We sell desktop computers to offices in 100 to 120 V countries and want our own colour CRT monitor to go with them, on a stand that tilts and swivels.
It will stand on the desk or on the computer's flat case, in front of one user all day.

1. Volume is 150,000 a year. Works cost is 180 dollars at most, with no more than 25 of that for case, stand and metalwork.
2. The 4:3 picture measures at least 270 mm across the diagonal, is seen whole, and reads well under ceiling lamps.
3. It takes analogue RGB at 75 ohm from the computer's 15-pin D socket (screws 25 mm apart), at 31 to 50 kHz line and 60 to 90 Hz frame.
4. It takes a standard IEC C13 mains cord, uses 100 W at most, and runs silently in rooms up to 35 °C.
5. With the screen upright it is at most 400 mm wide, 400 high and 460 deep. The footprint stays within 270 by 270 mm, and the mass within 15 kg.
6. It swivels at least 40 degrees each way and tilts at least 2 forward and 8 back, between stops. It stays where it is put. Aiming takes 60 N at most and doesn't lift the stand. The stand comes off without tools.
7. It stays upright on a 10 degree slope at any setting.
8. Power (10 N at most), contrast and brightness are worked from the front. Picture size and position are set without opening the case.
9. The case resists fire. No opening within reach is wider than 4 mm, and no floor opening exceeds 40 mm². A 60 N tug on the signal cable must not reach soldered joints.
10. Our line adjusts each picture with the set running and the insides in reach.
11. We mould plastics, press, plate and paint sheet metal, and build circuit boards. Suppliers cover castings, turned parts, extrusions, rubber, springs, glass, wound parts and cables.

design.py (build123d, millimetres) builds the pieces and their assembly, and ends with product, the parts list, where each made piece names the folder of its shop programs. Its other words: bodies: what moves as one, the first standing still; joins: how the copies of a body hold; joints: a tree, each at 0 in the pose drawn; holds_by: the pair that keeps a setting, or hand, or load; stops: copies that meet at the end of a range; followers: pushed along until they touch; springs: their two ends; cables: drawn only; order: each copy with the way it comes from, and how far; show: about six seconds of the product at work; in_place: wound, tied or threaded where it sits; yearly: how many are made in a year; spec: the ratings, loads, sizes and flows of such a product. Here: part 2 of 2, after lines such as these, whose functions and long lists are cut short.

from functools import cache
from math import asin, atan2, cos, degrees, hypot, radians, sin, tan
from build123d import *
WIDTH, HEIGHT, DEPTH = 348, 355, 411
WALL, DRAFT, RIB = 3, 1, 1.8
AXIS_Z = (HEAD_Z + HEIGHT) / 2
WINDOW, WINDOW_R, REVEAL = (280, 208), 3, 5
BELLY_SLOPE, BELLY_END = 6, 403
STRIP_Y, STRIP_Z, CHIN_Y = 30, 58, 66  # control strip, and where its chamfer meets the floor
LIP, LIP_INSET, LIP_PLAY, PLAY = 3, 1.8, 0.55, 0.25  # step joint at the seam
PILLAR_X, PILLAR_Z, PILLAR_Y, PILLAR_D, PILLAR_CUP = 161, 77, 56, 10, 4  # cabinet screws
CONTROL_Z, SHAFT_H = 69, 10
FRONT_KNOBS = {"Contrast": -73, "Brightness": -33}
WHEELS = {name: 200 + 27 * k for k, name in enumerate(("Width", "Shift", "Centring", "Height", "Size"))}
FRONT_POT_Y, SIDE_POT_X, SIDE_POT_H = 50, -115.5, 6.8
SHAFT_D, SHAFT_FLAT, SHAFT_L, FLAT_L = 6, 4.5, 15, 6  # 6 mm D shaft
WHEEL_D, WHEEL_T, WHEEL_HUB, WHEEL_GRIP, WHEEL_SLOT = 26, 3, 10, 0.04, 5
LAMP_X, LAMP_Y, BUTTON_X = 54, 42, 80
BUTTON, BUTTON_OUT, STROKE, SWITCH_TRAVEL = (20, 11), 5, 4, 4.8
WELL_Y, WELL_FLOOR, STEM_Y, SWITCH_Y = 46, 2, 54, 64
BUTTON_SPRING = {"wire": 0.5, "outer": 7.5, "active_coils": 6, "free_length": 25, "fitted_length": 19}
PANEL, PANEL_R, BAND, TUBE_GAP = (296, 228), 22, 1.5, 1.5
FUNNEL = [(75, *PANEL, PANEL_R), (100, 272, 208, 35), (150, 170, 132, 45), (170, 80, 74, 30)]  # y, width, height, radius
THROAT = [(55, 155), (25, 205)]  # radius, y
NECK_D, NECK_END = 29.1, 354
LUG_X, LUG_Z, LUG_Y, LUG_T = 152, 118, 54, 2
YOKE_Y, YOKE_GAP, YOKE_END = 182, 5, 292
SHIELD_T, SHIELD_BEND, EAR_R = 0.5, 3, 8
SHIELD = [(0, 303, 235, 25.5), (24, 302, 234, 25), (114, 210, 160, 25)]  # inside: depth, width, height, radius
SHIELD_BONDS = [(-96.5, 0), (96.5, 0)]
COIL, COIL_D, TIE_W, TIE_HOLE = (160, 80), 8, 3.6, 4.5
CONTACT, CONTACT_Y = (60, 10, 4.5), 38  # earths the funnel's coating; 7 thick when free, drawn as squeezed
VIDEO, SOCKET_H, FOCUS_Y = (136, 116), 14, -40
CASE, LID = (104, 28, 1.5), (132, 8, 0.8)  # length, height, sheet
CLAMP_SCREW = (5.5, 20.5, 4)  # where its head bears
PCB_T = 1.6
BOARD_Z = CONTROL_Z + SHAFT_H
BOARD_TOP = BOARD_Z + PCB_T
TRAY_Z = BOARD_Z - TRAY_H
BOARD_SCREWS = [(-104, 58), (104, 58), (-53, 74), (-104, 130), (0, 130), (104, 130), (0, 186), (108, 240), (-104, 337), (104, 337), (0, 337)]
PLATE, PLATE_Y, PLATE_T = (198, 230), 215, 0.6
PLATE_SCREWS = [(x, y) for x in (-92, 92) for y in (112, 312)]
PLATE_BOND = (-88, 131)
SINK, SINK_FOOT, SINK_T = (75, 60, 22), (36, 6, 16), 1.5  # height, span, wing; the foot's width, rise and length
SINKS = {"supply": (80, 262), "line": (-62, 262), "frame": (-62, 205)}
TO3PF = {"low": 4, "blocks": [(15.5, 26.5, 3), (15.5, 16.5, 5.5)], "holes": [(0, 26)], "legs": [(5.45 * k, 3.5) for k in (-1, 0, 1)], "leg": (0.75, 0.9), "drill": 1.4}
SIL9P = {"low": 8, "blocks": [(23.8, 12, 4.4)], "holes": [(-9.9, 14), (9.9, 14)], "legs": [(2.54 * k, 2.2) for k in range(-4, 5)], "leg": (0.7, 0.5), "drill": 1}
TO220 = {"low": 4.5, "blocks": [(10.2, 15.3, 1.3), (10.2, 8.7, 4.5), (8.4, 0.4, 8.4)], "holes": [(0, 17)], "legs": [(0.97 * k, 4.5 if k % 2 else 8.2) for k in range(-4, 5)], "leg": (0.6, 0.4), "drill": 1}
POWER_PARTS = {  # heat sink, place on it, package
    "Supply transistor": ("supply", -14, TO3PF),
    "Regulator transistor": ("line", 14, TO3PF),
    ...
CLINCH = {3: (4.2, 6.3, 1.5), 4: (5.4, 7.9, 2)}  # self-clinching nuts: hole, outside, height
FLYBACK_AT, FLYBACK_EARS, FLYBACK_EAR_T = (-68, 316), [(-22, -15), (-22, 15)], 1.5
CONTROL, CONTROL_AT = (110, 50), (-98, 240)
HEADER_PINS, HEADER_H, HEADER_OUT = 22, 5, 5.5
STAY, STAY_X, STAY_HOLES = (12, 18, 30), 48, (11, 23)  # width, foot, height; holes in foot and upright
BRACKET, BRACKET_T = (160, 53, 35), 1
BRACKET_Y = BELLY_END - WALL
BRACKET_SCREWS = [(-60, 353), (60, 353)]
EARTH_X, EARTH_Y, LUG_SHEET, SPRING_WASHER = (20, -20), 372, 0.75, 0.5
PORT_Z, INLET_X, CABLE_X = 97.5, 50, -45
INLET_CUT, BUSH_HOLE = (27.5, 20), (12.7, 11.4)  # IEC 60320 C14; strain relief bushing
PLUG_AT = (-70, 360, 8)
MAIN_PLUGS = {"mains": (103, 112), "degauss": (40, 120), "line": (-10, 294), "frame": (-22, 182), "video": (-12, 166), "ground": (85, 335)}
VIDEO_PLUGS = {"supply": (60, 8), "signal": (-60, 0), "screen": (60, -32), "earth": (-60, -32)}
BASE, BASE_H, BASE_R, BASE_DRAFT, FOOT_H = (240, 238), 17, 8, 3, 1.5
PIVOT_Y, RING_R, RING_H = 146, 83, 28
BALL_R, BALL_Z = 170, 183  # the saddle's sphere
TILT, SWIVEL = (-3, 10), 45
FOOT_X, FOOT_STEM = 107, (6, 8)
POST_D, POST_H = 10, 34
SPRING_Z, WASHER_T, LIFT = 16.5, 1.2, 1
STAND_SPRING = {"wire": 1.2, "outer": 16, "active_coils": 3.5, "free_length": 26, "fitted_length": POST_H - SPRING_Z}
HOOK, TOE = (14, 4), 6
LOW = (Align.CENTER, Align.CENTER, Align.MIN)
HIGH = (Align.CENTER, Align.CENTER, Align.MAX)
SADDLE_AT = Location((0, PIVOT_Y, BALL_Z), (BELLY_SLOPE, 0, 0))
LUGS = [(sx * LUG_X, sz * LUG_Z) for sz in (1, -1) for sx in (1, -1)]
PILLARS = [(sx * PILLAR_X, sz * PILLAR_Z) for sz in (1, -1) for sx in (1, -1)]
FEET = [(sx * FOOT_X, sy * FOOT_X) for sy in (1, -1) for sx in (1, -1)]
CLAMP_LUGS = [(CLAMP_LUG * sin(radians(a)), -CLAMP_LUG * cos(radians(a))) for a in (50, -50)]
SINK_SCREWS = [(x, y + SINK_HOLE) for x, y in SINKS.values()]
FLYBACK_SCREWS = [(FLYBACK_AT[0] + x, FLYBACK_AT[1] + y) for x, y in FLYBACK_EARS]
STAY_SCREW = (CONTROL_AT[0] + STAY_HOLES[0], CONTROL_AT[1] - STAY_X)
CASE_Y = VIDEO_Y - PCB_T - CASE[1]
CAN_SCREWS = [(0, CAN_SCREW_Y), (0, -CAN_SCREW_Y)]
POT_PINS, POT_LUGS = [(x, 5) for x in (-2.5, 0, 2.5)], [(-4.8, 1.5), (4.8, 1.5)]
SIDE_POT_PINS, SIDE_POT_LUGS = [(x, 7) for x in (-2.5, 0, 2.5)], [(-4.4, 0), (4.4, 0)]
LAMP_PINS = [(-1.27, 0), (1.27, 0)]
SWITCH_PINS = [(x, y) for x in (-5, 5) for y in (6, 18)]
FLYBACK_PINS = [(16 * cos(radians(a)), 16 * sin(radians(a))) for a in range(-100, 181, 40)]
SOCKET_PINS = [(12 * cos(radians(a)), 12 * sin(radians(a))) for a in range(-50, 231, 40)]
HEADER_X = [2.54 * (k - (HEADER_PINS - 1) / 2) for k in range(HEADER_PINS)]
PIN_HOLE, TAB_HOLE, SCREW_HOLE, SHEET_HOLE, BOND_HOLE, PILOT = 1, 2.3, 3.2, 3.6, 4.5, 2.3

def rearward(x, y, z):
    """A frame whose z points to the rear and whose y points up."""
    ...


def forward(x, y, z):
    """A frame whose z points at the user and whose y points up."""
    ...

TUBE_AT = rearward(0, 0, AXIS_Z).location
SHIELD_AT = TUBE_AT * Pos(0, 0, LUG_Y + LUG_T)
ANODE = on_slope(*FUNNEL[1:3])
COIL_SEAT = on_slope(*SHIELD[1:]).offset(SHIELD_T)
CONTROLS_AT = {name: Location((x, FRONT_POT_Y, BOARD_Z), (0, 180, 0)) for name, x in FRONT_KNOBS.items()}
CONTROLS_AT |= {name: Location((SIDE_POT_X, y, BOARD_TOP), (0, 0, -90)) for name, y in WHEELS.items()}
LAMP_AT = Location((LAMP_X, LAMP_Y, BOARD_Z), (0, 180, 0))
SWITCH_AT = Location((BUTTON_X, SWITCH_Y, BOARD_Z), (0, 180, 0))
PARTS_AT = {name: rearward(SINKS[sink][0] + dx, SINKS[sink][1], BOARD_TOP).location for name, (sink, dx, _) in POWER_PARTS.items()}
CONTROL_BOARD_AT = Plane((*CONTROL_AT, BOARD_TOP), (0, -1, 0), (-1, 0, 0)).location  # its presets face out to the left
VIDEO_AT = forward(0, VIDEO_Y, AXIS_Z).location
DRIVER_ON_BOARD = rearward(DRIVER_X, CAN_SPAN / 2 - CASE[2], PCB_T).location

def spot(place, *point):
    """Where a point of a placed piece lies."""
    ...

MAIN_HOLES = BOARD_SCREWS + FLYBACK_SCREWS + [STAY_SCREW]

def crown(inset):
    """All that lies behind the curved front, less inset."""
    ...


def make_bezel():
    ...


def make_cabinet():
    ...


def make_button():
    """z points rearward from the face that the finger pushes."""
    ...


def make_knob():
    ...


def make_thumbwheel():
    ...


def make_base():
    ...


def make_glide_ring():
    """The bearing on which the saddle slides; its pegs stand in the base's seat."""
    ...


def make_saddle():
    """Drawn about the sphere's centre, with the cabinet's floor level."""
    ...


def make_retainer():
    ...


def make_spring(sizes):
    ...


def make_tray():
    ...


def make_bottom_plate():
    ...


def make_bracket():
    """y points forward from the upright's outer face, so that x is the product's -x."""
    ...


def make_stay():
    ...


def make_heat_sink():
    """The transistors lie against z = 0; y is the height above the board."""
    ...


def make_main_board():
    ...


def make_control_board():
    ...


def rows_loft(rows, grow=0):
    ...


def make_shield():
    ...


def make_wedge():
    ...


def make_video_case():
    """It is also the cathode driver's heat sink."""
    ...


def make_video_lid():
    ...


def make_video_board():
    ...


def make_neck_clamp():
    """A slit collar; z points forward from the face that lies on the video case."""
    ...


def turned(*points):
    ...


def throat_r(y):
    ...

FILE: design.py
def make_tube():
    with BuildPart() as tube:
        add(rows_loft([(0, *PANEL, PANEL_R), *FUNNEL]))
        add(TUBE_AT.inverse() * crown(REVEAL + TUBE_GAP), mode=Mode.INTERSECT)
        with BuildSketch(Plane.XY.offset(LUG_Y - 20)):  # implosion band
            RectangleRounded(PANEL[0] + 2 * BAND, PANEL[1] + 2 * BAND, PANEL_R + BAND)
        extrude(amount=34)
        with BuildSketch(Plane.XY.offset(LUG_Y)):
            for x, y in LUGS:
                with Locations((x * (1 - 12 / LUG_X), y * (1 - 12 / LUG_Z))):
                    SlotCenterToCenter(hypot(24, 24), 2 * EAR_R + 2, rotation=45 if x * y > 0 else -45)
            with Locations(LUGS):
                Circle(3.5, mode=Mode.SUBTRACT)
        extrude(amount=LUG_T)
        add(turned((0, THROAT[0][1]), *THROAT, (NECK_D / 2, THROAT[1][1] + 35), (NECK_D / 2, NECK_END), (7.5, NECK_END), (7.5, NECK_END + 10), (0, NECK_END + 10)))
        with Locations(ANODE):
            Cylinder(4, 4, align=HIGH, mode=Mode.SUBTRACT)
    return tube.part


def make_yoke():
    bore, mouth, waist = NECK_D / 2, throat_r(YOKE_Y) + YOKE_GAP, THROAT[1][1]
    with BuildPart() as yoke:
        with Locations((0, 0, waist + 18)):
            Box(50, 124, 40)  # terminal boxes
        with Locations((0, 0, YOKE_END - 22)):  # tabs of the three pairs of magnet rings
            for pair in range(3):
                with Locations((0, 0, 5 * pair)):
                    with PolarLocations(28, 2, start_angle=60 - 20 * pair, angular_range=120 + 80 * pair):
                        Box(14, 6, 3)
        add(turned((0, YOKE_Y), (62, YOKE_Y), (62, YOKE_Y + 14), (52, YOKE_Y + 14), (38, waist + 30), (44, waist + 30), (44, waist + 45), (20, waist + 45), (20, YOKE_END - 26), (24, YOKE_END - 26), (24, YOKE_END - 9), (bore + 3, YOKE_END - 9), (bore + 3, YOKE_END), (0, YOKE_END)))
        with Locations((bore + 6, 0, YOKE_END - 4)):
            Box(9, 14, 7)  # its screw clamp
        add(turned((0, YOKE_Y), (mouth, YOKE_Y), (THROAT[1][0] + 2, waist), (bore + 2, waist + 36), (bore, waist + 45), (bore, YOKE_END), (0, YOKE_END)), mode=Mode.SUBTRACT)
    return yoke.part


def make_coil():
    with BuildPart() as coil:
        with BuildSketch(Plane.XY.offset(COIL_D / 2), mode=Mode.PRIVATE) as loop:
            RectangleRounded(*COIL, 25)
        with BuildSketch(Plane.XZ.shift_origin((COIL[0] / 2, 0, COIL_D / 2))):
            Circle(COIL_D / 2)
        sweep(path=loop.sketch.face().outer_wire())
    return coil.part


def make_tie():
    with BuildPart() as tie:
        with BuildSketch(Plane.XZ.shift_origin((0, 0, (COIL_D - SHIELD_T) / 2))):
            RectangleRounded(COIL_D + 2, COIL_D + SHIELD_T + 2, 1.2)
            Rectangle(COIL_D, COIL_D + SHIELD_T, mode=Mode.SUBTRACT)
        extrude(amount=TIE_W / 2, both=True)
        with Locations((0, 0, COIL_D + 0.5)):
            Box(6, TIE_W + 2, 3.5, align=LOW)
    return tie.part


def make_anode_cap():
    return turned((0, -3.5), (4, -3.5), (4, 0), (21, 0), (21, 1), (8, 6), (6, 12), (0, 12))


def pins(places, d=0.8):
    with BuildPart() as legs:
        with Locations([(x, y, 0.5) for x, y in places]):
            Cylinder(d / 2, PCB_T + 2, align=HIGH)
    return legs.part


def make_socket():
    with BuildPart() as socket:
        Cylinder(16, SOCKET_H, align=LOW)
        Box(14, -FOCUS_Y, SOCKET_H, align=(Align.CENTER, Align.MAX, Align.MIN))  # focus chamber
        with Locations((0, 0, SOCKET_H)):
            Hole(7.5, 11)
        add(pins(SOCKET_PINS))
    return socket.part


def make_flyback():
    with BuildPart() as flyback:
        Cylinder(21, 52, align=LOW)
        with Locations((-18, 0, 4)):
            Box(28, 16, 58, align=LOW)  # ferrite core
        with Locations((6, 0, 52)):
            Cone(7, 5, 12, align=LOW)  # anode lead's tower
        with BuildSketch():  # screwed down by two ears
            with Locations((FLYBACK_EARS[0][0], 0)):
                SlotCenterToCenter(2 * FLYBACK_EARS[1][1], 9, rotation=90)
            with Locations(FLYBACK_EARS):
                Circle(SHEET_HOLE / 2, mode=Mode.SUBTRACT)
        extrude(amount=FLYBACK_EAR_T)
        add(pins(FLYBACK_PINS))
    return flyback.part


def make_power_part(package):
    """Its back lies on z = 0, on thermal paste; y is the height above the board."""
    low = package["low"]
    with BuildPart() as part:
        with Locations((0, low, 0)):
            for block in package["blocks"]:
                Box(*block, align=(Align.CENTER, Align.MIN, Align.MAX))
        with Locations(package["holes"]):
            Hole(1.7)
        with Locations([(x, low, -out) for x, out in package["legs"]]):
            Box(package["leg"][0], low + 3, package["leg"][1], align=(Align.CENTER, Align.MAX, Align.CENTER))
    return part.part


def make_header():
    with BuildPart() as header:
        with Locations((0, HEADER_H, PCB_T)):
            Box(2.54 * HEADER_PINS, 2.5, 2.5, align=LOW)
        with Locations([(x, HEADER_H, HEADER_OUT + 0.3) for x in HEADER_X]):
            Box(0.6, 0.6, HEADER_OUT + 1.8, align=HIGH)
            Box(0.6, HEADER_H + 3, 0.6, align=(Align.CENTER, Align.MAX, Align.MAX))
    return header.part


def make_pot():
    """Right-angle potentiometer; the board is z = 0, the shaft points to -y."""
    with BuildPart() as pot:
        Box(9.8, 8, SHAFT_H + 5, align=(Align.CENTER, Align.MIN, Align.MIN))
        with Locations(forward(0, 0, SHAFT_H)):
            Cylinder(4, 4, align=LOW)
            Cylinder(SHAFT_D / 2 + 0.05, 8, mode=Mode.SUBTRACT)
        add(pins(POT_PINS))
        with Locations(POT_LUGS):  # they carry the hand's force
            Box(0.6, 2, PCB_T + 1.5, align=HIGH)
    return pot.part

def make_side_pot():
    """Upright potentiometer or rotary switch."""
    with BuildPart() as pot:
        with Locations((0, 1.5)):
            Box(9.8, 12, SIDE_POT_H, align=LOW)
        with Locations((0, 0, SIDE_POT_H)):
            Hole(SHAFT_D / 2 + 0.05, 4)
        add(pins(SIDE_POT_PINS))
        with Locations(SIDE_POT_LUGS):
            Box(0.6, 2, PCB_T + 1.5, align=HIGH)
    return pot.part


def make_pot_shaft(start):
    with BuildPart() as shaft:
        with Locations((0, 0, start)):
            Cylinder(SHAFT_D / 2, SHAFT_L - start, align=LOW)
        with Locations((0, SHAFT_FLAT - SHAFT_D / 2, SHAFT_L)):
            Box(SHAFT_D, SHAFT_D, FLAT_L, align=(Align.CENTER, Align.MIN, Align.MAX), mode=Mode.SUBTRACT)
        chamfer(shaft.faces().sort_by(Axis.Z)[-1].edges(), 0.5)
    return shaft.part


def make_switch():
    with BuildPart() as switch:
        Box(16, 24, SHAFT_H + 6, align=(Align.CENTER, Align.MIN, Align.MIN))
        with Locations(forward(0, 0, SHAFT_H)):
            Box(4.2, 4.2, 6 + SWITCH_TRAVEL, align=HIGH, mode=Mode.SUBTRACT)
        add(pins(SWITCH_PINS))
    return switch.part


def make_switch_stem():
    with BuildPart() as stem:
        with Locations(forward(0, 6, SHAFT_H)):
            Box(4, 4, SWITCH_Y - STEM_Y + 6, align=LOW)
    return stem.part


def make_lamp():
    with BuildPart() as lamp:
        Box(5, 6, SHAFT_H + 2.5, align=LOW)
        with Locations(forward(0, 0, SHAFT_H)):
            Cylinder(1.5, LAMP_Y - STRIP_Y, align=LOW)
        add(pins(LAMP_PINS))
    return lamp.part


def make_inlet():
    with BuildPart() as inlet:
        with BuildSketch():
            RectangleRounded(31, 24, 2)
        extrude(amount=3)
        with BuildSketch():
            RectangleRounded(INLET_CUT[0] - 0.4, INLET_CUT[1] - 0.4, 2.3)
        extrude(amount=-16)
        with BuildSketch(Plane.XY.offset(3)):
            Polygon((-12.3, -8.3), (12.3, -8.3), (12.3, 3.3), (7.3, 8.3), (-7.3, 8.3), (-12.3, 3.3), align=None)
        extrude(amount=-16.5, mode=Mode.SUBTRACT)
        with Locations((-7, -2, -14), (7, -2, -14), (0, 2, -14)):
            Box(2, 4, 15.5, align=LOW)
            Box(0.8, 6.3, 10, align=HIGH)
        with BuildSketch(Plane.XZ):  # snaps
            Polygon((INLET_CUT[0] / 2 - 0.5, -BRACKET_T - 0.1), (INLET_CUT[0] / 2 + 1, -BRACKET_T - 0.1), (INLET_CUT[0] / 2 - 0.5, -BRACKET_T - 7), align=None)
            mirror(about=Plane.YZ)
        extrude(amount=4, both=True)
    return inlet.part


def make_bushing():
    r = BUSH_HOLE[0] / 2
    with BuildPart() as bushing:
        add(turned((3.6, -10), (r - 0.9, -10), (r + 0.5, -BRACKET_T - 0.1), (r - 0.1, -BRACKET_T - 0.1), (r - 0.1, 0), (3.6, 0)))
        Box(4 * r, BUSH_HOLE[1] - 0.2, 30, mode=Mode.INTERSECT)
        add(turned((3.6, 0), (r + 1.5, 0), (r + 1.5, 6.6), (3.6, 6.6)))
    return bushing.part


def make_plug():
    """DE-15 plug, screws 25 apart; it mates toward +z."""
    with BuildPart() as plug:
        with BuildSketch():
            RectangleRounded(34, 2 * PLUG_AT[2], 3)
        extrude(amount=-26)
        with Locations((0, 0, -26)):
            Cone(5, 7, 16, align=HIGH)
        with BuildSketch():
            Trapezoid(17.5, 8.4, 80)
        extrude(amount=6)
        with GridLocations(25, 0, 2, 1):
            Cylinder(1.4, 4, align=LOW)
            Cylinder(3, 42, align=HIGH)
    return plug.part


def make_lug(hole=4.3):
    with BuildPart() as lug:
        with BuildSketch():
            Circle(hole / 2 + 2)
            Rectangle(8, 3, align=(Align.MIN, Align.CENTER))
            Circle(hole / 2, mode=Mode.SUBTRACT)
        extrude(amount=LUG_SHEET)
        with BuildSketch(Plane.YZ.offset(7)):
            with Locations((0, 1.65)):
                Circle(1.65)
                Circle(0.9, mode=Mode.SUBTRACT)
        extrude(amount=6)
    return lug.part


def make_washer(bore, d, t):
    return turned((bore / 2, 0), (d / 2, 0), (d / 2, t), (bore / 2, t))


def make_clinch_nut(d):
    hole, outside, height = CLINCH[d]
    return turned((d / 2, -0.9), (hole / 2, -0.9), (hole / 2, 0), (outside / 2, 0), (outside / 2, height), (d / 2, height))


def make_nut():
    with BuildPart() as nut:
        with BuildSketch():
            RegularPolygon(3.5, 6, major_radius=False)
            Circle(2, mode=Mode.SUBTRACT)
        extrude(amount=3.2)
    return nut.part


def make_contact():
    with BuildPart() as contact:
        Box(*CONTACT, align=HIGH)
    return contact.part


def make_foot():
    r, length = FOOT_STEM[0] / 2, FOOT_STEM[1]
    return turned((0, 0), (7, 0), (8, 2 * FOOT_H), (r, 2 * FOOT_H), (r, length + 2), (r - 1, length + 3), (0, length + 3))


def make_screw(d, length, tip=0.8):
    r, high = 0.95 * d, 0.8 * d
    with BuildPart() as screw:
        add(turned((0, -length), (d / 2 - tip * d / 2, -length), (d / 2, tip * d - length), (d / 2, 0), (r, 0), (r, high / 2), (0.65 * r, high), (0, high)))
        with Locations((0, 0, high)):
            with PolarLocations(0, 2, angular_range=180):
                Box(r, d / 5, high, mode=Mode.SUBTRACT)
    return screw.part


def make_tube_screw():
    with BuildPart() as screw:
        add(turned((0, -19), (0.5, -19), (2.4, -15), (2.4, 0), (5.2, 0), (5.2, 1), (0, 1)))
        with BuildSketch():
            RegularPolygon(4, 6, major_radius=False)
        extrude(amount=4.3)
    return screw.part


# ---------------------------------------------------------------- assembly

STAND_AT = Pos(0, PIVOT_Y, 0)
BUTTON_AT = rearward(BUTTON_X, STRIP_Y - BUTTON_OUT, CONTROL_Z).location
SHAFTS_AT = {name: at if name in WHEELS else at * forward(0, 0, SHAFT_H).location for name, at in CONTROLS_AT.items()}
ON_SHAFT = Pos(0, 0, SHAFT_L - FLAT_L)
COILS_AT = [SHIELD_AT * Rot(Z=turn) * COIL_SEAT.location for turn in (0, 180)]
THROAT_ANGLE = degrees(atan2(THROAT[1][1] - THROAT[0][1], THROAT[1][0] - THROAT[0][0]))
WEDGE_Y = YOKE_Y - 8
WEDGES_AT = [TUBE_AT * Rot(Z=turn) * Pos(throat_r(WEDGE_Y), 0, WEDGE_Y) * Rot(-90, 0, -THROAT_ANGLE) for turn in (90, 210, 330)]
CASE_AT = TUBE_AT * Pos(0, 0, CASE_Y)
CLAMP_AT = forward(0, CASE_Y, AXIS_Z).location
EARTH_LUGS_AT = [Location((x, EARTH_Y, BOARD_Z + BRACKET_T), (0, 0, -90)) for x in EARTH_X]
SHIELD_LUGS_AT = [SHIELD_AT * Location((x, y, SHIELD[2][0] + SHIELD_T), (0, 0, -90)) for x, y in SHIELD_BONDS]
PLATE_LUG_AT = Location((*PLATE_BOND, TRAY_Z - PLATE_T), (180, 0, -90))
BONDS_AT = [*EARTH_LUGS_AT, *SHIELD_LUGS_AT, PLATE_LUG_AT]  # each has a screw of its own, and squeezes only metal
INLET_AT = rearward(INLET_X, BRACKET_Y, PORT_Z).location
BUSHING_AT = rearward(CABLE_X, BRACKET_Y, PORT_Z).location
REAR_SCREW_AT = rearward(0, BELLY_END, PORT_Z).location
STAY_SCREW_AT = CONTROL_BOARD_AT * Pos(STAY_X, STAY_HOLES[1], PCB_T)
DRIVER_AT = VIDEO_AT * DRIVER_ON_BOARD


def tab_screws(place, package, sheet):
    tab = package["blocks"][0][2]
    return [(place * Location((*hole, -tab), (180, 0, 0)), tab + sheet) for hole in package["holes"]]


# M3 screws into clinch nuts: their use, the sheet that has the nut, the seat, and all that lies between
SINK_NAMES = {sink: f"Heat sink-{k}" for k, sink in enumerate(SINKS, 1)}
FIXINGS = [(sink, SINK_NAMES[sink], *screw) for name, (sink, _, package) in POWER_PARTS.items() for screw in tab_screws(PARTS_AT[name], package, SINK_T)]
FIXINGS += [(f"{sink} foot", SINK_NAMES[sink], Location((*at, BOARD_Z), (180, 0, 0)), PCB_T + SINK_T) for sink, at in zip(SINKS, SINK_SCREWS)]
FIXINGS += [("driver", "Video case-1", *screw) for screw in tab_screws(DRIVER_AT, TO220, CASE[2])]
FIXINGS += [("lid", "Video case-1", VIDEO_AT * Location((*at, -LID[2]), (180, 0, 0)), LID[2] + PCB_T + CASE[2]) for at in CAN_SCREWS]


def behind(seat, grip):
    """The place of a clinch nut, from its screw's seat and all that lies between."""
    return seat * Location((0, 0, -grip), (180, 0, 0))


if __name__ == "__main__":
    knob, wheel, sink, wedge, coil, tie, foot = make_knob(), make_thumbwheel(), make_heat_sink(), make_wedge(), make_coil(), make_tie(), make_foot()
    pot, shaft, side_pot, side_shaft = make_pot(), make_pot_shaft(-4), make_side_pot(), make_pot_shaft(SIDE_POT_H - 4)
    small, short, large, earth, hexagon = make_screw(2.9, 9.5), make_screw(2.9, 6.5), make_screw(4.2, 16), make_screw(4, 6, 0.15), make_tube_screw()
    earth_lug, lock_washer, small_washer = make_lug(), make_washer(4.3, 9, SPRING_WASHER), make_washer(3.2, 7, SPRING_WASHER)
    sink_screw, small_nut, large_nut, nut = make_screw(3, 8, 0.15), make_clinch_nut(3), make_clinch_nut(4), make_nut()
    side_pots = [CONTROLS_AT[name] for name in WHEELS if name != "Size"]
    assembly = Compound(children=[
        STAND_AT * make_base(),  # Base-1
        *[STAND_AT * Pos(x, y) * foot for x, y in FEET],  # Foot
        STAND_AT * make_glide_ring(),  # Glide ring-1
        SADDLE_AT * make_saddle(),  # Saddle-1
        STAND_AT * make_retainer(),  # Retainer-1
        STAND_AT * Pos(0, 0, SPRING_Z) * make_spring(STAND_SPRING),  # Stand spring-1
        STAND_AT * Pos(0, 0, POST_H) * make_washer(4.3, 20, WASHER_T),  # Stand washer-1
        STAND_AT * Pos(0, 0, POST_H + WASHER_T) * large,  # Stand screw-1
        Location() * make_bezel(),  # Bezel-1
        Location() * make_cabinet(),  # Cabinet-1
        *[rearward(x, PILLAR_Y + WALL, AXIS_Z + z).location * large for x, z in PILLARS],  # Cabinet screw
        REAR_SCREW_AT * Pos(0, 0, SPRING_WASHER) * make_screw(4, 8, 0.15),  # Rear screw-1
        BUTTON_AT * make_button(),  # Power button-1
        BUTTON_AT * Pos(0, 0, 2) * make_spring(BUTTON_SPRING),  # Button spring-1
        TUBE_AT * make_tube(),
        SHIELD_AT * make_shield(),  # Tube shield-1
        COILS_AT[1] * Pos(0, CONTACT_Y, -SHIELD_T) * make_contact(),  # Coating contact-1
        *[at * earth_lug for at in SHIELD_LUGS_AT],  # Shield lug
        *[SHIELD_AT * Pos(x, y, SHIELD_T) * hexagon for x, y in LUGS],  # Tube screw
        *[at * coil for at in COILS_AT],  # Degaussing coil
        *[at * Pos(side * COIL[0] / 2, 0) * tie for at in COILS_AT for side in (1, -1)],  # Cable tie
        TUBE_AT * make_yoke(),  # Deflection yoke-1
        *[at * wedge for at in WEDGES_AT],  # Yoke wedge
        TUBE_AT * ANODE.location * make_anode_cap(),  # Anode cap-1
        CLAMP_AT * make_neck_clamp(),  # Neck clamp-1
        CLAMP_AT * Location(CLAMP_SCREW, (0, 90, 0)) * make_screw(2.9, 16),  # Clamp screw-1
        CASE_AT * make_video_case(),  # Video case-1
        *[CASE_AT * Pos(x, y, CASE[2]) * small for x, y in CLAMP_LUGS],  # Case screw
        VIDEO_AT * make_video_board(),  # Video board-1
        VIDEO_AT * Pos(0, 0, PCB_T) * make_socket(),  # Tube socket-1
        DRIVER_AT * make_power_part(TO220),  # Cathode driver-1
        VIDEO_AT * Pos(0, 0, -LID[1]) * make_video_lid(),  # Video lid-1
        Pos(0, 0, TRAY_Z) * make_tray(),  # Chassis tray-1
        Pos(0, PLATE_Y, TRAY_Z - PLATE_T) * make_bottom_plate(),  # Bottom plate-1
        PLATE_LUG_AT * earth_lug,  # Plate lug-1
        *[Location((x, y, TRAY_Z - PLATE_T), (180, 0, 0)) * short for x, y in PLATE_SCREWS],  # Plate screw
        Pos(0, 0, BOARD_Z) * make_main_board(),  # Main board-1
        *[Pos(x, y, BOARD_TOP) * small for x, y in BOARD_SCREWS],  # Board screw
        *[Pos(x, y, BOARD_TOP + FLYBACK_EAR_T) * small for x, y in FLYBACK_SCREWS],  # Board screw
        Pos(*STAY_SCREW, BOARD_TOP + BRACKET_T) * small,  # Board screw
        *[Pos(x, y, BOARD_Z + BRACKET_T) * small for x, y in BRACKET_SCREWS],  # Board screw
        *[rearward(x, y, BOARD_TOP).location * sink for x, y in SINKS.values()],  # Heat sink
        PARTS_AT["Supply transistor"] * make_power_part(TO3PF),  # Supply transistor-1
        PARTS_AT["Regulator transistor"] * make_power_part(TO3PF),  # Regulator transistor-1
        PARTS_AT["Line transistor"] * make_power_part(TO3PF),  # Line transistor-1
        PARTS_AT["Width transistor"] * make_power_part(TO3PF),  # Width transistor-1
        PARTS_AT["Frame amplifier"] * make_power_part(SIL9P),  # Frame amplifier-1
        *[at * Pos(0, 0, SPRING_WASHER) * sink_screw for *_, at, _ in FIXINGS],  # Sink screw
        *[at * small_washer for *_, at, _ in FIXINGS],  # Small spring washer
        *[behind(at, grip) * small_nut for *_, at, grip in FIXINGS],  # Small clinch nut
        Pos(*FLYBACK_AT, BOARD_TOP) * make_flyback(),  # Flyback transformer-1
        CONTROL_BOARD_AT * make_control_board(),  # Control board-1
        CONTROL_BOARD_AT * make_header(),  # Board header-1
        Location((CONTROL_AT[0], STAY_SCREW[1], BOARD_TOP), (0, 0, -90)) * make_stay(),  # Board stay-1
        STAY_SCREW_AT * Pos(0, 0, SPRING_WASHER) * make_screw(3, 6, 0.15),  # Stay screw-1
        STAY_SCREW_AT * small_washer,  # Small spring washer-13
        behind(STAY_SCREW_AT, PCB_T + BRACKET_T) * small_nut,  # Small clinch nut-13
        *[CONTROLS_AT[name] * pot for name in FRONT_KNOBS],  # Potentiometer
        *[SHAFTS_AT[name] * shaft for name in FRONT_KNOBS],  # Potentiometer shaft
        *[SHAFTS_AT[name] * ON_SHAFT * knob for name in FRONT_KNOBS],  # Knob
        *[at * side_pot for at in side_pots],  # Side potentiometer
        *[at * side_shaft for at in side_pots],  # Side potentiometer shaft
        CONTROLS_AT["Size"] * side_pot,  # Size switch-1
        CONTROLS_AT["Size"] * side_shaft,  # Size switch shaft-1
        *[SHAFTS_AT[name] * ON_SHAFT * wheel for name in WHEELS],  # Thumbwheel
        SWITCH_AT * make_switch(),  # Mains switch-1
        SWITCH_AT * make_switch_stem(),  # Mains switch stem-1
        LAMP_AT * make_lamp(),  # Power LED-1
        Location((0, BRACKET_Y, BOARD_Z), (0, 0, 180)) * make_bracket(),  # Cable bracket-1
        *[at * earth_lug for at in EARTH_LUGS_AT],  # Earth lug
        *[at * Pos(0, 0, LUG_SHEET) * lock_washer for at in BONDS_AT],  # Spring washer
        REAR_SCREW_AT * lock_washer,  # Spring washer-6
        *[behind(at, BRACKET_T) * large_nut for at in EARTH_LUGS_AT],  # Clinch nut
        behind(REAR_SCREW_AT, WALL + BRACKET_T) * large_nut,  # Clinch nut-3
        *[at * Pos(0, 0, LUG_SHEET + SPRING_WASHER) * earth for at in BONDS_AT],  # Earth screw
        *[behind(at, SHIELD_T) * nut for at in SHIELD_LUGS_AT],  # Earth nut
        behind(PLATE_LUG_AT, PLATE_T) * nut,  # Earth nut-3
        INLET_AT * make_inlet(),  # Mains inlet-1
        BUSHING_AT * make_bushing(),  # Cable bushing-1
        forward(*PLUG_AT).location * make_plug(),  # Signal plug-1
    ])

UP, DOWN, REAR, FRONT, LEFT, RIGHT = (0, 0, 1), (0, 0, -1), (0, 1, 0), (0, -1, 0), (-1, 0, 0), (1, 0, 0)
CASE_GREY = "#d9d5c7 plastic"
POT = "PCB potentiometer 9 mm, 10k linear, right angle, 6 mm D shaft"
SIDE_POT = "PCB potentiometer 9 mm, 10k linear, upright, 6 mm D shaft"
SIZE_SWITCH = "PCB rotary switch 9 mm, 2 positions, upright, 6 mm D shaft"
MAINS_SWITCH = "PCB mains push switch, latching, 2-pole, 5 A 250 V, trips at 3.2 of 4.8 mm"
CONTROLS = {name: (f"Potentiometer-{k}", f"Potentiometer shaft-{k}", f"Knob-{k}") for k, name in enumerate(FRONT_KNOBS, 1)}
CONTROLS |= {name: (f"Side potentiometer-{k}", f"Side potentiometer shaft-{k}", f"Thumbwheel-{k}") for k, name in enumerate(WHEELS, 1)}
CONTROLS["Size"] = ("Size switch-1", "Size switch shaft-1", "Thumbwheel-5")


def copies(name, last, first=1):
    return [f"{name}-{k}" for k in range(first, last + 1)]


def made(name, material, finish):
    return {name: {"folder": name.lower().replace(" ", "_"), "material": material, "finish": finish}}


def bought(name, what, material, finish, grams, **more):
    return {name: {"bought": what, "material": material, "finish": finish, "grams": grams, **more}}


def put(names, way, travel, **more):
    return {"put": names if isinstance(names, list) else [names], "from": way, "travel": travel, **more}


def fixings(kind, use):
    return [f"{kind}-{k}" for k, fixing in enumerate(FIXINGS, 1) if fixing[0] == use]


def clinch(use, way, travel):
    return put(fixings("Small clinch nut", use), way, travel)


def screw_on(use, way, travel):
    return [put(fixings(kind, use), way, travel) for kind in ("Small spring washer", "Sink screw")]


def sink_steps(sink):
    parts = [f"{name}-1" for name in POWER_PARTS if POWER_PARTS[name][0] == sink]
    steps = [{"put": [SINK_NAMES[sink]]}, clinch(sink, REAR, 30), clinch(f"{sink} foot", UP, 90), put(parts, FRONT, 20), *screw_on(sink, FRONT, 20)]
    return [{"group": sink, "steps": steps}, put(f"@{sink}", UP, 90), *screw_on(f"{sink} foot", DOWN, 30)]

def bond_steps(lugs, first, last, way):
    return [put(names, way, 40) for names in (lugs, copies("Spring washer", last, first), copies("Earth screw", last, first))]


def lead(d, colour, *stations):
    """A wire inside the case, through (point, direction) stations."""
    return {"d": d, "finish": f"{colour} plastic", "through": [["monitor", *station] for station in stations]}


def main_plug(name, dx=0, dy=0):
    x, y = MAIN_PLUGS[name]
    return (x + dx, y + dy, BOARD_TOP + 11), UP


def video_plug(name, way):
    return spot(VIDEO_AT, *VIDEO_PLUGS[name], PCB_T + 7), way


def barrel(at):
    """A wire's end in a ring terminal."""
    return spot(at, 11, 0, 1.65), tuple(Vector(spot(at, -1, 0, 0)) - at.position)


SLOPE = (0, cos(radians(BELLY_SLOPE)), sin(radians(BELLY_SLOPE)))
STAND_PATH = [[0, back * SLOPE[1] + down * SLOPE[2], back * SLOPE[2] - down * SLOPE[1]] for back, down in ((TOE - 2, PLAY), (TOE + 0.8, 1), (TOE + 0.8, 40))]  # the toes' lead-ins draw it up
STILL = ["Base-1", *copies("Foot", 4), "Glide ring-1", "Stand spring-1", "Stand washer-1", "Stand screw-1", "Signal plug-1"]
CHASSIS_SCREWS = copies("Board screw", len(MAIN_HOLES + BRACKET_SCREWS))
ON_BOARD = [*[body for body, *_ in CONTROLS.values()], "Mains switch-1", "Power LED-1", "Flyback transformer-1", "Board header-1", *[f"{name}-1" for name in POWER_PARTS]]
MONITOR = [
    "Saddle-1", "Bezel-1", "Cabinet-1", *copies("Cabinet screw", 4), "Rear screw-1", "Button spring-1", "Picture tube-1", "Tube shield-1", "Coating contact-1", *copies("Shield lug", 2), *copies("Tube screw", 4),
    *copies("Degaussing coil", 2), *copies("Cable tie", 4), "Deflection yoke-1", *copies("Yoke wedge", 3), "Anode cap-1", "Neck clamp-1", "Clamp screw-1", "Video case-1",
    *copies("Case screw", 2), "Video board-1", "Tube socket-1", "Cathode driver-1", "Video lid-1", "Chassis tray-1", "Bottom plate-1", "Plate lug-1", *copies("Plate screw", 4), "Main board-1",
    *CHASSIS_SCREWS, *copies("Heat sink", 3), *copies("Sink screw", 12), *copies("Small spring washer", 13), *copies("Small clinch nut", 13), *ON_BOARD, "Control board-1", "Board stay-1", "Stay screw-1", "Cable bracket-1",
    *copies("Earth lug", 2), *copies("Spring washer", 6), *copies("Clinch nut", 3), *copies("Earth screw", 5), *copies("Earth nut", 3), "Mains inlet-1", "Cable bushing-1",
]

product = {
    "name": "CRT colour computer monitor, 14 inch",
    "yearly": 150000,
    "pieces": {
        **made("Base", "ABS", CASE_GREY),
        **made("Glide ring", "acetal (POM)", "white plastic"),
        **made("Saddle", "ABS", CASE_GREY),
        **made("Retainer", "acetal (POM)", "white plastic"),
        **made("Stand spring", "spring steel", "steel"),
        **made("Bezel", "ABS V0", CASE_GREY),
        **made("Cabinet", "ABS V0", CASE_GREY),
        **made("Power button", "ABS", CASE_GREY),
        **made("Button spring", "stainless steel 304", "stainless steel"),
        **made("Knob", "ABS", CASE_GREY),
        **made("Thumbwheel", "ABS", CASE_GREY),
        **made("Tube shield", "steel DC01", "zinc steel"),
        **made("Yoke wedge", "rubber CR", "black rubber"),
        **made("Neck clamp", "PC V0", "white plastic"),
        **made("Video case", "aluminium 5052-H32", "aluminium"),
        **made("Video lid", "galvanised steel DX51D", "zinc steel"),
        **made("Chassis tray", "ABS V0", "black plastic"),
        **made("Bottom plate", "galvanised steel DX51D", "zinc steel"),
        **made("Cable bracket", "galvanised steel DX51D", "zinc steel"),
        **made("Board stay", "galvanised steel DX51D", "zinc steel"),
        **made("Heat sink", "aluminium 5052-H32", "aluminium"),
        **made("Main board", "FR4", "green plastic"),
        **made("Control board", "FR4", "green plastic"),
        **made("Video board", "FR4", "green plastic"),
        **bought("Picture tube", "colour picture tube, 14 inch, 90 degrees, aperture grille, banded, with four lugs placed within 1 mm of the face", "glass", "#3c4543 paint", 7800),
        **bought("Deflection yoke", "deflection yoke for a 29.1 neck, line 0.23 mH 7.5 A, frame 7 ohm 1 A, with magnet rings and screw clamp", "ferrite", "copper", 850),
        **bought("Degaussing coil", "degaussing coil, taped, 6 ohm", "copper", "black plastic", 130),  # the two loops are one harness, in series
        **bought("Flyback transformer", "flyback transformer 24 kV at 1150 V retrace, 1.2 mH, two 30 V pulse windings, with focus and screen leads", "ferrite", "black plastic", 320),
        **bought("Anode cap", "anode cap 30 kV with contact", "silicone", "grey rubber", 8),
        **bought("Tube socket", "picture tube socket with spark gaps", "pbt", "white plastic", 14),
        **bought("Supply transistor", "N-channel MOSFET 600 V, insulated TO-3PF, 2 W", "epoxy", "black plastic", 5),
        **bought("Regulator transistor", "P-channel MOSFET 200 V, insulated TO-3PF, 1 W", "epoxy", "black plastic", 5),
        **bought("Line transistor", "line output transistor 1500 V, insulated TO-3PF, 4 W", "epoxy", "black plastic", 5),
        **bought("Width transistor", "NPN Darlington 100 V, insulated TO-3PF, 1 W", "epoxy", "black plastic", 5),
        **bought("Frame amplifier", "vertical deflection amplifier TDA4866, SIL9P, 2.5 W", "epoxy", "black plastic", 6),
        **bought("Cathode driver", "triple CRT driver LM2439, TO-220-9, tab on ground, 3.4 W", "epoxy", "black plastic", 2),
        **bought("Board header", "pin header 1 x 22, 2.54, right angle", "pbt", "black plastic", 2),  # brass pins in a PBT strip
        **bought("Potentiometer", POT, "zinc steel", "zinc steel", 3),
        **bought("Potentiometer shaft", POT, "aluminium", "aluminium", 1),
        **bought("Side potentiometer", SIDE_POT, "zinc steel", "zinc steel", 3),
        **bought("Side potentiometer shaft", SIDE_POT, "aluminium", "aluminium", 1),
        **bought("Size switch", SIZE_SWITCH, "zinc steel", "zinc steel", 3),
        **bought("Size switch shaft", SIZE_SWITCH, "aluminium", "aluminium", 1),
        **bought("Mains switch", MAINS_SWITCH, "pa66", "black plastic", 11),
        **bought("Mains switch stem", MAINS_SWITCH, "pom", "white plastic", 0.5),
        **bought("Power LED", "green LED 20 mA 0.04 W, 3 mm light pipe, right-angle holder", "pc", "green plastic", 0.6),
        **bought("Mains inlet", "IEC appliance inlet C14, 10 A, snap-in, 1 mm panel", "pa6", "black plastic", 10),
        **bought("Cable bushing", "snap-in strain relief for a 7.2 cable in 1 mm sheet", "pa6", "black plastic", 1.6),
        **bought("Signal plug", "DE-15 plug, moulded on the signal cable", "pvc", CASE_GREY, 35),  # one unit with its cable
        **bought("Coating contact", "conductive fabric-over-foam gasket 10 x 7 x 60, self-adhesive", "foam", "grey rubber", 1),
        **bought("Cable tie", "nylon coil tie, 3.6 wide", "pa66", "white plastic", 0.3),
        **bought("Foot", "push-in rubber foot 16 x 3, stem 6", "rubber", "black rubber", 1),
        **{name: {"bought": "bare crimp ring terminal M4", "material": "copper, tinned", "finish": "tin", "grams": 0.6} for name in ("Earth lug", "Shield lug", "Plate lug")},
        **bought("Stand washer", "penny washer M4, 20 x 1.2", "zinc steel", "zinc steel", 3),
        **bought("Tube screw", "hexagon washer head tapping screw 4.8 x 19", "zinc steel", "zinc steel", 4, threads=[{"male": True, "d": 4.8, "pitch": -1.6, "from": [0, 0, 0], "to": [0, 0, -19]}]),
        **{name: {"bought": "TAPPING 4.2x16"} for name in ("Cabinet screw", "Stand screw")},
        **{name: {"bought": "TAPPING 2.9x9.5"} for name in ("Board screw", "Case screw")},
        "Plate screw": {"bought": "TAPPING 2.9x6.5"},
        "Clamp screw": {"bought": "TAPPING 2.9x16"},
        "Sink screw": {"bought": "ISO7045 M3x8"},
        "Stay screw": {"bought": "ISO7045 M3x6"},
        "Rear screw": {"bought": "ISO7045 M4x8"},
        "Earth screw": {"bought": "ISO7045 M4x6"},
        "Earth nut": {"bought": "ISO4032 M4"},
        "Spring washer": {"bought": "DIN137 M4"},
        "Small spring washer": {"bought": "DIN137 M3"},
        "Clinch nut": {"bought": "CLINCH M4"},
        "Small clinch nut": {"bought": "CLINCH M3"},
    },
    "bodies": {
        "base": STILL,
        "retainer": ["Retainer-1"],
        "monitor": MONITOR,
        "button": ["Power button-1"],
        "stem": ["Mains switch stem-1"],
        **{f"{name.lower()} knob": [shaft, knob] for name, (_, shaft, knob) in CONTROLS.items()},
    },
    "joins": [
        *[[foot, "Base-1", "press"] for foot in copies("Foot", 4)],
        ["Saddle-1", "Cabinet-1", "snap"],
        ["Power button-1", "Bezel-1", "snap"],  # it snaps in, then slides between its hooks and its shoulder
        ["Chassis tray-1", "Bezel-1", "snap"],
        ["Mains inlet-1", "Cable bracket-1", "snap"],
        ["Cable bushing-1", "Cable bracket-1", "snap"],
        *[[f"Cable tie-{k + 1}", other, "tie"] for k in range(4) for other in (f"Degaussing coil-{k // 2 + 1}", "Tube shield-1")],
        ["Coating contact-1", "Tube shield-1", "glue"],
        # Clinch nuts are pressed in until the sheet flows into their undercut
        *[[nut, "Cable bracket-1", "press"] for nut in copies("Clinch nut", 3)],
        *[[f"Small clinch nut-{k}", sheet, "press"] for k, (_, sheet, *_) in enumerate(FIXINGS, 1)],
        ["Small clinch nut-13", "Board stay-1", "press"],
        ["Deflection yoke-1", "Picture tube-1", "clamp"],
        ["Neck clamp-1", "Picture tube-1", "clamp"],
        *[[wedge, "Picture tube-1", "glue"] for wedge in copies("Yoke wedge", 3)],
        ["Anode cap-1", "Picture tube-1", "press"],  # its spring contact hooks into the anode button
        *[[name, "Video board-1", "solder"] for name in ("Tube socket-1", "Cathode driver-1")],
        *[[name, "Main board-1", "solder"] for name in ON_BOARD],
        ["Board header-1", "Control board-1", "solder"],
        *[[knob, shaft, "press"] for _, shaft, knob in CONTROLS.values()],
    ],
    "joints": [
        # Most of the friction that holds swivel and tilt is the saddle's on the glide ring, under weight and spring
        {"name": "swivel", "type": "hinge", "on": "base", "moves": "retainer", "at": [0, PIVOT_Y, BALL_Z], "axis": UP, "range": [-SWIVEL, SWIVEL], "holds_by": ["Retainer-1", "Stand spring-1"]},
        {"name": "tilt", "type": "hinge", "on": "retainer", "moves": "monitor", "at": [0, PIVOT_Y, BALL_Z], "axis": LEFT, "range": TILT, "holds_by": ["Saddle-1", "Retainer-1"]},
        {"name": "power", "type": "slide", "on": "monitor", "moves": "button", "at": [BUTTON_X, STRIP_Y, CONTROL_Z], "axis": REAR, "range": [0, STROKE]},
        {"name": "switch", "type": "slide", "on": "monitor", "moves": "stem", "at": [BUTTON_X, SWITCH_Y, CONTROL_Z], "axis": REAR, "range": [0, SWITCH_TRAVEL]},
        *[
            {"name": name.lower(), "type": "hinge", "on": "monitor", "moves": f"{name.lower()} knob", "at": spot(SHAFTS_AT[name], 0, 0, 0), "axis": UP if name in WHEELS else REAR,
             "range": [0, 30] if name == "Size" else [-150, 150], "holds_by": [shaft, body]}
            for name, (body, shaft, _) in CONTROLS.items()
        ],
    ],
    "stops": [
        *[{"joint": "swivel", "at": at, "between": ["Retainer-1", "Base-1"]} for at in (-SWIVEL, SWIVEL)],
        *[{"joint": "tilt", "at": at, "between": ["Saddle-1", "Retainer-1"]} for at in TILT],
        *[{"joint": "power", "at": at, "between": ["Power button-1", "Bezel-1"]} for at in (0, STROKE)],
    ],
    "followers": [{"joint": "switch", "between": ["Mains switch stem-1", "Power button-1"], "toward": -1}],  # switched on, the stem stays latched part way in
    "springs": [{"copy": "Button spring-1", "from": ["button", spot(BUTTON_AT, 0, 0, 2)], "to": ["monitor", [BUTTON_X, WELL_Y, CONTROL_Z]]}],
    "cables": [
        # Leads end in plugs and receptacles that aren't drawn; the signal cable is drawn short, and the mains cord left off
        {"d": 7.2, "finish": CASE_GREY, "through": [["base", spot(forward(*PLUG_AT).location, 0, 0, -42), REAR], ["monitor", spot(BUSHING_AT, 0, 0, 7), FRONT]]},
        lead(7.2, "grey", (spot(BUSHING_AT, 0, 0, 7), FRONT), (spot(BUSHING_AT, 0, 0, -12), FRONT), ((-90, 356, 185), UP), video_plug("signal", RIGHT)),
        *[lead(2.4, colour, (spot(INLET_AT, x, -2, -22), FRONT), ((116 + x / 4, 300, 110), FRONT), ((116 + x / 4, 160, 108), FRONT), (main_plug("mains", -0.3 * x, 0.4 * x)[0], DOWN)) for colour, x in (("brown", -7), ("blue", 7))],
        lead(2.4, "#9acd32", (spot(INLET_AT, 0, 2, -22), FRONT), barrel(EARTH_LUGS_AT[0])),
        lead(2, "black", main_plug("ground", -4), ((40, 352, 105), LEFT), barrel(EARTH_LUGS_AT[1])),
        lead(2, "black", main_plug("ground"), ((100, 270, 175), FRONT), barrel(SHIELD_LUGS_AT[0])),
        lead(3, "silver", video_plug("earth", FRONT), barrel(SHIELD_LUGS_AT[1])),  # the braid takes a flashover straight back to the tube's coating
        lead(2, "black", main_plug("ground", 4), ((10, 240, 140), FRONT), ((-60, 184, 105), LEFT), ((-122.3, 165, 80), DOWN), ((-112, 165, 55), RIGHT), barrel(PLATE_LUG_AT)),
        lead(2.4, "black", main_plug("degauss", 0, -3), ((54, 117, 106), RIGHT), (spot(COILS_AT[1], COIL[0] / 2, 12, COIL_D / 2), RIGHT)),
        lead(2.4, "black", (spot(COILS_AT[1], COIL[0] / 2, -12, COIL_D), RIGHT), ((135, 150, 150), UP), ((135, 150, 280), UP), (spot(COILS_AT[0], -COIL[0] / 2, -12, COIL_D), LEFT)),
        lead(2.4, "black", main_plug("degauss", 0, 3), ((52, 160, 108), REAR), ((128, 165, AXIS_Z), UP), ((125, 150, 310), (0, -1, 1)), (spot(COILS_AT[0], -COIL[0] / 2, 12, COIL_D), LEFT)),
        *[lead(2, colour, main_plug(plug, dx), (spot(TUBE_AT, x - dx, -62, THROAT[1][1] + 18), UP)) for plug, x, colour, dx in (("line", -12, "red", 6), ("line", -12, "blue", -6), ("frame", 12, "yellow", 2), ("frame", 12, "green", -2))],
        lead(4, "red", ((FLYBACK_AT[0] + 6, FLYBACK_AT[1], BOARD_TOP + 64), UP), ((-70, 230, 290), FRONT), (spot(TUBE_AT * ANODE.location, 0, 0, 12), DOWN)),
        lead(3, "white", ((FLYBACK_AT[0], FLYBACK_AT[1] + 14, BOARD_TOP + 52), UP), ((-25, 352, 148), RIGHT), (spot(VIDEO_AT, 0, FOCUS_Y, PCB_T + 12), UP)),
        lead(2.4, "orange", ((FLYBACK_AT[0] + 12, FLYBACK_AT[1] + 10, BOARD_TOP + 52), UP), ((50, 338, 152), RIGHT), video_plug("screen", REAR)),
        lead(5, "grey", main_plug("video"), ((34, 215, 135), REAR), ((34, 290, 145), REAR), ((88, 356, 195), UP), video_plug("supply", LEFT)),
    ],
    "order": [
        {"put": ["Bezel-1"]},
        put("Button spring-1", FRONT, 40),
        put("Power button-1", FRONT, 40),
        put("Picture tube-1", REAR, 140),
        {"group": "shield", "steps": [
            {"put": ["Tube shield-1"]}, *bond_steps(copies("Shield lug", 2), 3, 4, REAR), put(copies("Earth nut", 2), FRONT, 130),
            put("Coating contact-1", FRONT, 60), put("Degaussing coil-1", UP, 40), put("Degaussing coil-2", DOWN, 40), {"put": copies("Cable tie", 4), "in_place": "tied"},
        ]},
        put("@shield", REAR, 330),
        put(copies("Tube screw", 4), REAR, 120),
        put(copies("Yoke wedge", 3), REAR, 200),
        put("Deflection yoke-1", REAR, 200),
        {"group": "chassis", "steps": [
            {"put": ["Main board-1"]},
            *[put([body, shaft], UP if name in WHEELS else DOWN, 10) for name, (body, shaft, _) in CONTROLS.items()],
            put(["Mains switch-1", "Mains switch stem-1"], DOWN, 10),
            put("Power LED-1", DOWN, 10),
            put("Flyback transformer-1", UP, 10),
            *[step for sink in SINKS for step in sink_steps(sink)],
            {"group": "control", "steps": [
                {"put": ["Board stay-1"]}, put("Small clinch nut-13", RIGHT, 25),
                {"group": "control board", "steps": [{"put": ["Control board-1"]}, put("Board header-1", LEFT, 10)]}, put("@control board", LEFT, 10),
                put("Small spring washer-13", LEFT, 15), put("Stay screw-1", LEFT, 15),
            ]},
            put("@control", UP, 90),
            {"put": copies("Thumbwheel", 5), "path": [[0, 0, FLAT_L + 0.5], [-WHEEL_D, 0, FLAT_L + 0.5]]},
            {"group": "plate", "steps": [{"put": ["Bottom plate-1"]}, *bond_steps("Plate lug-1", 5, 5, DOWN), put("Earth nut-3", UP, 15)]},
            {"group": "tray", "steps": [{"put": ["Chassis tray-1"]}, put("@plate", DOWN, 25), put(copies("Plate screw", 4), DOWN, 25)]},
            put("@tray", DOWN, 30),
            {"group": "bracket", "steps": [
                {"put": ["Cable bracket-1"]}, put(copies("Clinch nut", 2), DOWN, 10), put("Clinch nut-3", FRONT, 60),
                *bond_steps(copies("Earth lug", 2), 1, 2, UP),
                put(["Mains inlet-1", "Cable bushing-1"], REAR, 30),
            ]},
            put("@bracket", UP, 70),
            put(CHASSIS_SCREWS, UP, 90),
        ]},
        put("@chassis", REAR, 350),
        put("Anode cap-1", tuple(Vector(spot(TUBE_AT, *ANODE.z_dir)) - TUBE_AT.position), 30),
        {"group": "video", "steps": [
            {"group": "case", "steps": [{"put": ["Video case-1"]}, clinch("lid", FRONT, 40), clinch("driver", UP, 20), put("Cathode driver-1", REAR, 30), *screw_on("driver", DOWN, 115)]},
            {"put": ["Neck clamp-1"]}, put("Clamp screw-1", RIGHT, 20), put("@case", REAR, 20), put(copies("Case screw", 2), REAR, 45),
            {"group": "video board", "steps": [{"put": ["Video board-1"]}, put("Tube socket-1", FRONT, 10)]}, put("@video board", REAR, 30),
            put("Video lid-1", REAR, 15), *screw_on("lid", REAR, 20),
        ]},
        put("@video", REAR, 60),
        put("Signal plug-1", REAR, 60),  # it comes with its cable and bushing, and the cabinet passes over it
        put("Cabinet-1", REAR, 360),
        put(copies("Cabinet screw", 4), REAR, 160),
        put("Spring washer-6", REAR, 20),
        put("Rear screw-1", REAR, 20),
        put(copies("Knob", 2), FRONT, 40),
        {"group": "stand", "steps": [
            {"put": ["Base-1"]}, put(copies("Foot", 4), DOWN, 15),
            *[put(name, UP, 40) for name in ("Glide ring-1", "Saddle-1", "Retainer-1", "Stand spring-1", "Stand washer-1", "Stand screw-1")],
        ]},
        {"put": ["@stand"], "path": STAND_PATH},
    ],
    "show": [
        {"move": {"power": STROKE}, "seconds": 0.4},
        {"move": {"power": 0}, "light": True, "seconds": 0.4},
        {"move": {"contrast": 120, "brightness": -90, "height": 90}, "light": True, "seconds": 0.8},
        {"move": {"swivel": 40}, "light": True, "seconds": 1},
        {"move": {"tilt": TILT[1]}, "light": True, "seconds": 0.8},
        {"move": {"swivel": -30, "tilt": TILT[0]}, "light": True, "seconds": 1.6},
        {"move": {"swivel": 0, "tilt": 0}, "light": True, "seconds": 1},
    ],
    "spec": {"size": [WIDTH, DEPTH, HEIGHT], "grams": 13100, "volts": 120, "watts": 85},
}
